Cell culture and testing laboratories order sterile, single-use 10 mL serological pipettes from us for use with hand-held pipette controllers.
We want our own design, at 10 million pieces a year.

1. Deliver 10 mL of water at 20 °C within 2%. Liquids are watery media, buffers and serum at 0 to 40 °C.
2. The liquid level must be visible and readable in 0.1 mL steps down to the last millilitre, with marks at least 1.5 mm apart. The scale must run at least 2 mL beyond the nominal 10 mL.
3. Keep droplets and aerosol out of the controller, and leave at least 1 mL of room above the top mark before liquid reaches that protection. It must stay put at 20 kPa of blow-out.
4. Fit the standard controller nose: soft rubber, narrowing from 9.3 to 4.3 mm over 22 mm. Seat airtight with no more than 15 N.
5. Hold a full column without dripping while it is carried between vessels. Empty 10 mL of water by gravity within 15 s.
6. Enter a 15 mL conical tube, 14.5 mm across the mouth and narrowing to about 5 mm over its last 20 mm, and draw from its bottom. Reach the bottom of a bottle 250 mm deep with the fingers outside.
7. Overall length no more than 380 mm, for our cartons; mass no more than 12 g, for the customers' waste.
8. Survive a 2 N sideways lean on the delivery end while held in the controller, and a 50 N finger pinch at the grip.
9. Arrive sterile, at an assurance of one in a million, for three years. The single wrapper is being specified separately.
10. The maker is a labware plastics firm with moulding, blow moulding, extrusion, thermoforming, die cutting, printing, joining and clean packing. It buys in glass, rubber, nonwovens, machined parts and sterilising.

# The design

**What the brief fixes**

The pipette is a measuring tube, so bore, length and scale have to be settled together. The allowance on 10 mL is ±0.2 mL. Heights below are from the orifice.

There are four load cases:
- The seating push acts along the axis. The brief allows 15 N; I expect 12 N and rate the piece for 13 N.
- The lean is 2 N on a lever of more than 300 mm.
- The pinch is 50 N across the tube.
- The water column at the top mark, 282.5 mm up, needs 2.8 kPa of suction. Blow-out at 20 kPa is the harder case for the filter.

**Choosing the bore and the construction**

| Choice | Option | Result |
|---|---|---|
| Bore | 7 mm | 26 mm per mL; the 12 mL mark, 1 mL of room and the mouthpiece bring the length to about 383 mm. Too long |
| | 10 mm | 0.1 mL is only 1.27 mm. Too close to read |
| | **7.84 mm** | 48.3 mm² gives 2.07 mm per 0.1 mL, and 345 mm overall |
| Construction | Moulded in one | 0.5° of draft over 320 mm changes the bore by 5.6 mm. No even scale |
| | Tube with heat-drawn ends | No welds, but no tool forms the inside of the tip. If its 0.62 mL varied by 10%, that would cost 0.06 mL |
| | **Extruded barrel, moulded ends** | Constant bore and a tooled tip, at the price of two airtight joints |
| Joint | Solvent or glue | Can leave residue in the sample's path |
| | Press fit | Keeps polystyrene under lasting hoop stress, and may leak |
| | **Ultrasonic weld** | Nothing added, and sealed all round |

**Where the 0.2 mL goes**

Volume follows the square of the bore. Gauging it to ±0.05 mm leaves 2 × 0.05 / 7.84 = 1.3%, or 0.12 mL on the 9.37 mL in the barrel. The tip and the placing of the scale share most of the rest.

The last 0.62 mL lies inside the tip and its spigot, so each mark is worked out from that inside shape. The zero mark stands at 230.8 mm, with 9.99 mL under it. Marks run from 9.3 down to 0 and on to -2.5, which is 12.5 mL of liquid. That makes 119 marks.

They are foil impressions 0.05 mm deep with round bottoms, 0.3 mm wide and 0.4 mm at whole millilitres. Hot foil is dry, so no ink solvent can craze the polystyrene. The scale is rolled on after welding and registered from the orifice, so variation in barrel length and weld depth doesn't shift it. Numerals and a size band are flat artwork, still to be added.

**A barrel that is light but bears a pinch**

An outside diameter of 9.8 mm leaves a wall of 0.98 mm. Between finger pads 20 mm long, 50 N bends the wall with 0.318 × 50 × 4.41 / (20 × 0.98² / 6) = 22 MPa, against about 45 MPa for polystyrene. A 1.5 mm wall would put 13 g into the barrel alone.

**A tip that drains and reaches**

The tip is 35 mm long and 3.4 mm across its end, so it enters the 5 mm bottom of a conical tube. Its 1.5 mm orifice would empty 10 mL in about 4 s, taking ideal outflow under a falling head. A 0.8 mm orifice has 3.5 times less area and would need about 14.5 s before the filter adds its resistance. The inner cone widens steadily upward and ends in a short funnel that drains the barrel.

**Two welds that must not leak**

A leak at the upper weld lets the column drip, and one at the lower weld draws in bubbles. Both ends use the same seat:
- A band 1 mm long, 0.20 to 0.24 mm over the bore, melts first and seals the bore.
- A ridge 0.3 mm high then fuses to the barrel's end face.
- A groove between them takes about 0.12 mm² of melt in section, out of about 0.16 mm².

The tip needs only a 1.6 mm spigot. The mouthpiece carries the larger bending moment and has a 6.5 mm one, whose pilot is 0.1 to 0.2 mm under the bore.

**A mouth end for soft rubber**

The stem tapers from 8.1 to 7.7 mm. It touches the rubber 7 mm in and should seat at about 12.5 mm, where I estimate 12 N. At 21.5 mm long, it keeps the collar 9 mm clear of the nose. The mould's seam and gate lie at the collar's top edge, because a seam on the stem would be a leak path.

**Holding the filter without a ledge**

A 6 mm fibre plug sits in a stem bore that narrows toward the mouth, from 5.3 to 4.9 mm. The bore squeezes 7 of its 10 mm by 12 to 14%. Suction pulls it tighter. Blow-out pushes it toward the wide end with 22 mm² × 0.02 MPa = 0.44 N, against an estimated 5 N of friction.

**Pieces and processes at ten million a year**

| Piece | Material | Process | What it asks of the shape |
|---|---|---|---|
| Barrel | Medical polystyrene, clear | Extruded, gauged, cut; hot-foiled after welding | One section, even wall, square ends |
| Tip | Same | Injection moulded | Draft, one core shutting off at the orifice, seam 1 mm under the shoulder |
| Mouthpiece | Same | Injection moulded | Draft both ways from the collar's top edge |
| Filter plug | Polyester felt | Punched from mat | Plain cylinder as long as the mat is thick |

One plastic for the three rigid pieces lets them weld, and polystyrene stays clear and withstands gamma rays. It rules out solvents and autoclaving, which the brief doesn't ask for. The fibre mat and the irradiation are bought in.

**Order of assembly**

1. Cut the barrel and blow it clean.
2. Weld on the tip. A cupped horn takes the top 6 mm of its cone.
3. Weld on the mouthpiece, with a ring horn on the 0.65 mm flat of the collar.
4. Test both welds with air.
5. Roll on the scale.
6. Push in the plug from the mouth, with a pin that stops 14.5 mm deep.
7. Weigh the water that samples deliver, then wrap and irradiate.

**Check against the brief**

| Need | Verdict |
|---|---|
| 1. 10 mL within 2% | 9.99 mL contained by design; delivery, less the film left on the wall, and production spread to be tested by weighing. The scale must then move up by what stays behind, before release |
| 2. Scale | Spacing and range met: 2.07 mm apart, down to 9.3, and 2.5 mL beyond nominal; reading to be tested once the numerals are on |
| 3. Controller protection | Room met, about 1.7 mL; filtering and hold at 20 kPa to be tested |
| 4. Nose | Estimated 12 N; force and seal to be tested |
| 5. No drip; 15 s | To be tested, with the plug in place |
| 6. Vessels | Entry and reach met: 9.8 mm barrel, 3.4 mm end; a grip centred at 305.5 mm clears 250 mm. Drawing from the bottom to be tested, as the plain flat end can close against a flat floor unless it is tilted or lifted; if it does, the tip's end needs a notch |
| 7. Length, mass | Met: 345 mm, about 10 g |
| 8. Lean | 17 MPa where the rubber first grips (2 × 339 / 39 mm³); about 30 MPa in the stem's root fillet and 13 MPa in the upper weld, both estimates. To be tested |
| 8. Pinch | Met by calculation, 22 MPa |
| 9. Sterility | Planned at about 25 kGy; dose and shelf life to be tested |

**Trade-offs I accept**

- The stem's root, with its 0.3 mm fillet, breaks first under a lean.
- The pinch rating covers opposed fingers only. As a beam held at its ends, the tube would snap under 50 N at mid-length: 50 × 345 / 4 / 54.5 mm³ = 79 MPa.
- Only friction holds the plug, and a wet plug chokes the flow without being a valve.
- The lowest 0.7 mL has no marks.

design.py (build123d, millimetres) builds the pieces and their assembly, and ends with product, the parts list, where each made piece names the folder of its shop programs. Its other words: bodies: what moves as one, the first standing still; joins: how the copies of a body hold; order: each copy with the way it comes from, and how far; set: formed after fitting; yearly: how many are made in a year; spec: the ratings, loads, sizes and flows of such a product.

FILE: design.py
"""Sterile serological pipette, 10 mL in 1/10: moulded ends welded into an extruded barrel."""
from math import pi

from build123d import *


LENGTH = 345
BARREL_D = 9.8
BORE = 7.84  # 20.7 mm to the millilitre; gauged to +-0.05, which is 0.12 mL of the 0.2 allowed

# Both ultrasonic welds: a band on the spigot fuses into the bore and seals it, then a ridge on the shoulder
# fuses into the barrel's face. Band and ridge are drawn as moulded, sunk in the wall that they melt into.
BAND_ROOT_D, BAND_END_D, BAND_L = BORE + 0.24, BORE + 0.2, 1  # shear joint
RIDGE_H, RIDGE_W = 0.3, 0.35  # energy director
TRAP_H, TRAP_W, TRAP_TAPER = 0.4, 0.35, 0.04  # groove between band and ridge that their melt fills
LEAD_L, LEAD_W = 0.6, 0.3  # entry chamfer of the spigots

TIP_L = 35
CONE_L = 34  # seam and gate lie here, clear of the weld
TIP_END_D = 3.4
TIP_SHOULDER_D = BARREL_D - 0.04  # draft
TIP_ROUND = 0.5
ORIFICE = 1.5
KNEE_D = 6.8  # top of the tip's inner cone
FUNNEL_FOOT_D, FUNNEL_D = 6.85, 7.25  # drains the barrel into the tip

COLLAR_D, COLLAR_L = 10, 3  # its flat top takes the welding horn
COLLAR_FOOT_D = 9.9
STEM_L = 21.5
STEM_END_D, STEM_ROOT_D = 7.7, 8.1  # standard 8 mm mouth end of a serological pipette, with draft
STEM_ROUND, STEM_FILLET = 0.5, 0.3
STEM_WALL = 1.4
MOUTH_D, MOUTH_LEAD = 6.2, 1.2  # funnel for the plug
MOUTH_SPIGOT_L = 6.5
PILOT_ROOT_D, PILOT_END_D = BORE - 0.1, BORE - 0.2
PILOT_BORE = 6.4
COLLAR_BORE, COLLAR_BORE_Z = 6.25, 2  # cores the collar out

PLUG_D = 6  # free size, squeezed 12 to 14% in the stem
PLUG_L = 10

NOMINAL_ML = 10
DIVISIONS = 10  # to the millilitre
FIRST_TICK, LAST_TICK = 7, 125  # divisions held under the marks 9.3 and -2.5
TICK_DEPTH = 0.05  # rounded impression of the hot-foil die
TICK_WIDTHS = {"tenth": 0.3, "half": 0.3, "whole": 0.4}
# Ticks run from and to these degrees round the barrel
MAIN_ARCS = {"tenth": (-30, 30), "half": (-60, 60), "whole": (-100, 100)}
NEGATIVE_ARCS = {"tenth": (30, 60), "half": (20, 60), "whole": (10, 60)}
SCALE_TURN = 25

TIP_SPIGOT_L = BAND_L + LEAD_L
MOUTH_L = COLLAR_L + STEM_L
COLLAR_Z = LENGTH - MOUTH_L
BARREL_L = COLLAR_Z - TIP_L
AXIS_HEIGHT = COLLAR_D / 2
ALONG_X = (90, 90, 0)
TIP_INSIDE = [(ORIFICE / 2, 0), (KNEE_D / 2, CONE_L), (FUNNEL_FOOT_D / 2, TIP_L + BAND_L), (FUNNEL_D / 2, TIP_L + TIP_SPIGOT_L)]
TIP_VOLUME = sum(pi / 3 * (z1 - z0) * (r0**2 + r0 * r1 + r1**2) for (r0, z0), (r1, z1) in zip(TIP_INSIDE, TIP_INSIDE[1:]))
BORE_AREA = pi / 4 * BORE**2
TICK_PITCH = round(1000 / DIVISIONS / BORE_AREA, 2)
ZERO_TICK = NOMINAL_ML * DIVISIONS
TICKS = range(FIRST_TICK, LAST_TICK + 1)


def tick_place(n):
    """How far from the barrel's lower end the meniscus stands over n divisions of liquid."""
    return TIP_SPIGOT_L - TIP_VOLUME / BORE_AREA + n * TICK_PITCH


def tick_form(n):
    """The width of tick n, and where it starts and ends round the barrel."""
    kind = "whole" if n % DIVISIONS == 0 else "half" if 2 * n % DIVISIONS == 0 else "tenth"
    return TICK_WIDTHS[kind], *(MAIN_ARCS if n <= ZERO_TICK else NEGATIVE_ARCS)[kind]


def rims(piece, z):
    """The round edges at height z, from the axis outward."""
    return piece.edges().filter_by(GeomType.CIRCLE).filter_by_position(Axis.Z, z - 0.01, z + 0.01).sort_by(SortBy.RADIUS)


def weld_seat(z, way):
    """Ridge, flash groove and band at the shoulder at height z; way: 1 if the barrel lies above it, -1 below."""
    root = BAND_ROOT_D / 2
    foot, floor = root + TRAP_W, z - way * TRAP_H
    return [(foot + RIDGE_W, z), (foot + RIDGE_W / 2, z + way * RIDGE_H), (foot, z),
            (foot - TRAP_TAPER, floor), (root + TRAP_TAPER, floor), (root, z), (BAND_END_D / 2, z + way * BAND_L)]


def make_barrel(ticks=TICKS):
    """Along X from its lower end, the middle of the main scale on top."""
    with BuildPart() as barrel:
        with BuildSketch(Plane.YZ.rotated((180, 0, 0))):
            Circle(BARREL_D / 2)
            Circle(BORE / 2, mode=Mode.SUBTRACT)
        extrude(amount=BARREL_L)
        for width, start, end in sorted({tick_form(n) for n in ticks}):
            places = [tick_place(n) for n in ticks if tick_form(n) == (width, start, end)]
            radius = width**2 / (8 * TICK_DEPTH) + TICK_DEPTH / 2
            with BuildSketch(Plane.XZ.rotated((-end, 0, 0))):
                with Locations([(x, BARREL_D / 2 - TICK_DEPTH + radius) for x in places]):
                    Circle(radius)
            revolve(axis=Axis.X, revolution_arc=end - start, mode=Mode.SUBTRACT)
    return barrel.part


def make_tip():
    """Along Z from the orifice."""
    with BuildPart() as tip:
        with BuildSketch(Plane.XZ):
            Polygon(
                (TIP_END_D / 2, 0),
                (BARREL_D / 2, CONE_L),
                (TIP_SHOULDER_D / 2, TIP_L),
                *weld_seat(TIP_L, 1),
                (BAND_END_D / 2 - LEAD_W, TIP_L + TIP_SPIGOT_L),
                *reversed(TIP_INSIDE),
                align=None,
            )
        revolve(axis=Axis.Z)
        fillet(rims(tip, 0)[-1], TIP_ROUND)
    return tip.part


def make_mouthpiece():
    """Along Z from the collar's underside."""
    with BuildPart() as mouthpiece:
        with BuildSketch(Plane.XZ):
            Polygon(
                (PILOT_END_D / 2 - LEAD_W, -MOUTH_SPIGOT_L),
                (PILOT_END_D / 2, LEAD_L - MOUTH_SPIGOT_L),
                (PILOT_ROOT_D / 2, -BAND_L - LEAD_W),
                *reversed(weld_seat(0, -1)),
                (COLLAR_FOOT_D / 2, 0),
                (COLLAR_D / 2, COLLAR_L),
                (STEM_ROOT_D / 2, COLLAR_L),
                (STEM_END_D / 2, MOUTH_L),
                (MOUTH_D / 2, MOUTH_L),
                (STEM_END_D / 2 - STEM_WALL, MOUTH_L - MOUTH_LEAD),
                (STEM_ROOT_D / 2 - STEM_WALL, COLLAR_L),
                (COLLAR_BORE / 2, COLLAR_BORE_Z),
                (PILOT_BORE / 2, -MOUTH_SPIGOT_L),
                align=None,
            )
        revolve(axis=Axis.Z)
        fillet(rims(mouthpiece, COLLAR_L)[1], STEM_FILLET)
        fillet(rims(mouthpiece, MOUTH_L)[-1], STEM_ROUND)
    return mouthpiece.part


def make_filter_plug():
    with BuildPart() as plug:
        with BuildSketch():
            Circle(PLUG_D / 2)
        extrude(amount=PLUG_L)
    return plug.part


def on_axis(height):
    return [height, 0, AXIS_HEIGHT]


if __name__ == "__main__":
    assembly = Compound(children=[
        Location(on_axis(TIP_L), (SCALE_TURN, 0, 0)) * make_barrel(),  # Barrel-1
        Location(on_axis(0), ALONG_X) * make_tip(),  # Tip-1
        Location(on_axis(COLLAR_Z), ALONG_X) * make_mouthpiece(),  # Mouthpiece-1
        Location(on_axis(COLLAR_Z), ALONG_X) * make_filter_plug(),  # Filter plug-1
    ])

GRIP = on_axis(COLLAR_Z - 15)  # between the scale and the collar
NOSE_MOUTH_D, NOSE_THROAT_D, NOSE_L = 9.3, 4.3, 22  # standard rubber nose of a pipette controller
NOSE_TOUCH = round(NOSE_L * (NOSE_MOUTH_D - STEM_END_D) / (NOSE_MOUTH_D - NOSE_THROAT_D), 1)
NOSE_SEAT = 12.5  # depth at which the stem seals in it

product = {
    "name": "Sterile serological pipette 10 mL",
    "yearly": 10_000_000,
    "pieces": {
        # Welded in as a plain tube; the ticks are rolled in afterwards, registered from the orifice
        "Barrel": {"folder": "barrel", "material": "PS medical", "finish": "clear", "set": True},
        "Tip": {"folder": "tip", "material": "PS medical", "finish": "clear"},
        "Mouthpiece": {"folder": "mouthpiece", "material": "PS medical", "finish": "clear"},
        "Filter plug": {"folder": "filter_plug", "material": "felt", "finish": "white felt"},
    },
    "bodies": {"pipette": ["Barrel-1", "Tip-1", "Mouthpiece-1", "Filter plug-1"]},
    "joins": [
        ["Tip-1", "Barrel-1", "weld"],  # ultrasonic; a cupped horn takes the top 6 mm of the cone, the orifice stays free
        ["Mouthpiece-1", "Barrel-1", "weld"],  # ultrasonic; a ring horn on the collar, the stem stays free
        ["Filter plug-1", "Mouthpiece-1", "press"],  # soft, pushed in by a pin with a depth stop; drawn at its free size
    ],
    "order": [
        {"put": ["Barrel-1"]},
        {"put": ["Tip-1"], "from": [-1, 0, 0], "travel": 2 * TIP_SPIGOT_L},
        {"put": ["Mouthpiece-1"], "from": [1, 0, 0], "travel": 2 * MOUTH_SPIGOT_L},
        {"put": ["Filter plug-1"], "from": [1, 0, 0], "travel": MOUTH_L + PLUG_L},
    ],
    "spec": {
        "size": [LENGTH, COLLAR_D, COLLAR_D],
        "grams": 10,
        "mates": [["Mouthpiece-1", "serological pipette"]],
        "wetted": ["Tip-1", "Barrel-1"],
        "meets": ["water"],
        "range_c": [0, 40],
        "flows": [
            {"of": "water", "bar": 0.03, "in": on_axis(1), "out": on_axis(TIP_L + tick_place(LAST_TICK)), "bore": 1.4},
            {"of": "air", "bar": 0.03, "in": on_axis(1), "out": on_axis(LENGTH - 1)},
        ],
        "loads": [
            {"on": "Mouthpiece-1", "newtons": 13, "way": [-1, 0, 0], "at": on_axis(LENGTH)},  # seating in the nose
            {"on": "Tip-1", "newtons": 2, "way": [0, 0, -1], "at": on_axis(0)},  # leaning on a flask's neck
            # Crush rating between two opposed fingers, which doesn't bend the tube; stated as one force
            {"on": "Barrel-1", "newtons": 50, "way": [0, 0, -1], "at": GRIP},
        ],
        "acts": [
            {"act": "lift", "grip": "Barrel-1", "at": GRIP, "by": ["weight"],
             "curve": [[0, 0.1], [100, 0.1]], "source": "worked"},
            {"act": "open the wrapper at the mouth end", "mate": "paper and film wrapper", "grip": "Barrel-1", "at": GRIP,
             "by": ["adhesive"], "curve": [[0, 0], [4, 5], [12, 2], [50, 2]], "source": "estimated"},
            {"act": "push into the controller's nose", "mate": "nose", "grip": "Barrel-1", "at": GRIP, "by": ["Mouthpiece-1"],
             "curve": [[0, 0], [NOSE_TOUCH, 0], [10, 3.5], [NOSE_SEAT, 12]], "source": "worked"},
            {"act": "slide out of the wrapper", "mate": "paper and film wrapper", "grip": "Barrel-1", "at": GRIP,
             "by": ["film friction"], "curve": [[0, 0.3], [COLLAR_Z, 0.1], [LENGTH, 0]], "source": "estimated"},
            {"act": "twist in the nose until the scale shows", "mate": "nose", "grip": "Barrel-1", "at": GRIP, "by": ["Mouthpiece-1"],
             "curve": [[0, 0], [8, 40], [90, 40]], "source": "worked"},
            {"act": "dip into a tube and draw out filled", "mate": "tube 15", "grip": "Barrel-1", "at": GRIP,
             "by": ["weight", "suction"], "curve": [[0, 0.2], [120, 0.2]], "source": "worked"},
            {"act": "deliver and touch off on the wall", "mate": "tube 15", "grip": "Barrel-1", "at": GRIP,
             "by": ["Tip-1", "weight"], "curve": [[0, 0.2], [5, 0.1]], "source": "worked"},
            {"act": "pull out of the controller's nose", "mate": "nose", "grip": "Barrel-1", "at": GRIP, "by": ["Mouthpiece-1"],
             "curve": [[0, 0], [0.5, 8], [3, 2], [NOSE_SEAT - NOSE_TOUCH, 0], [NOSE_SEAT, 0]], "source": "worked"},
        ],
    },
}
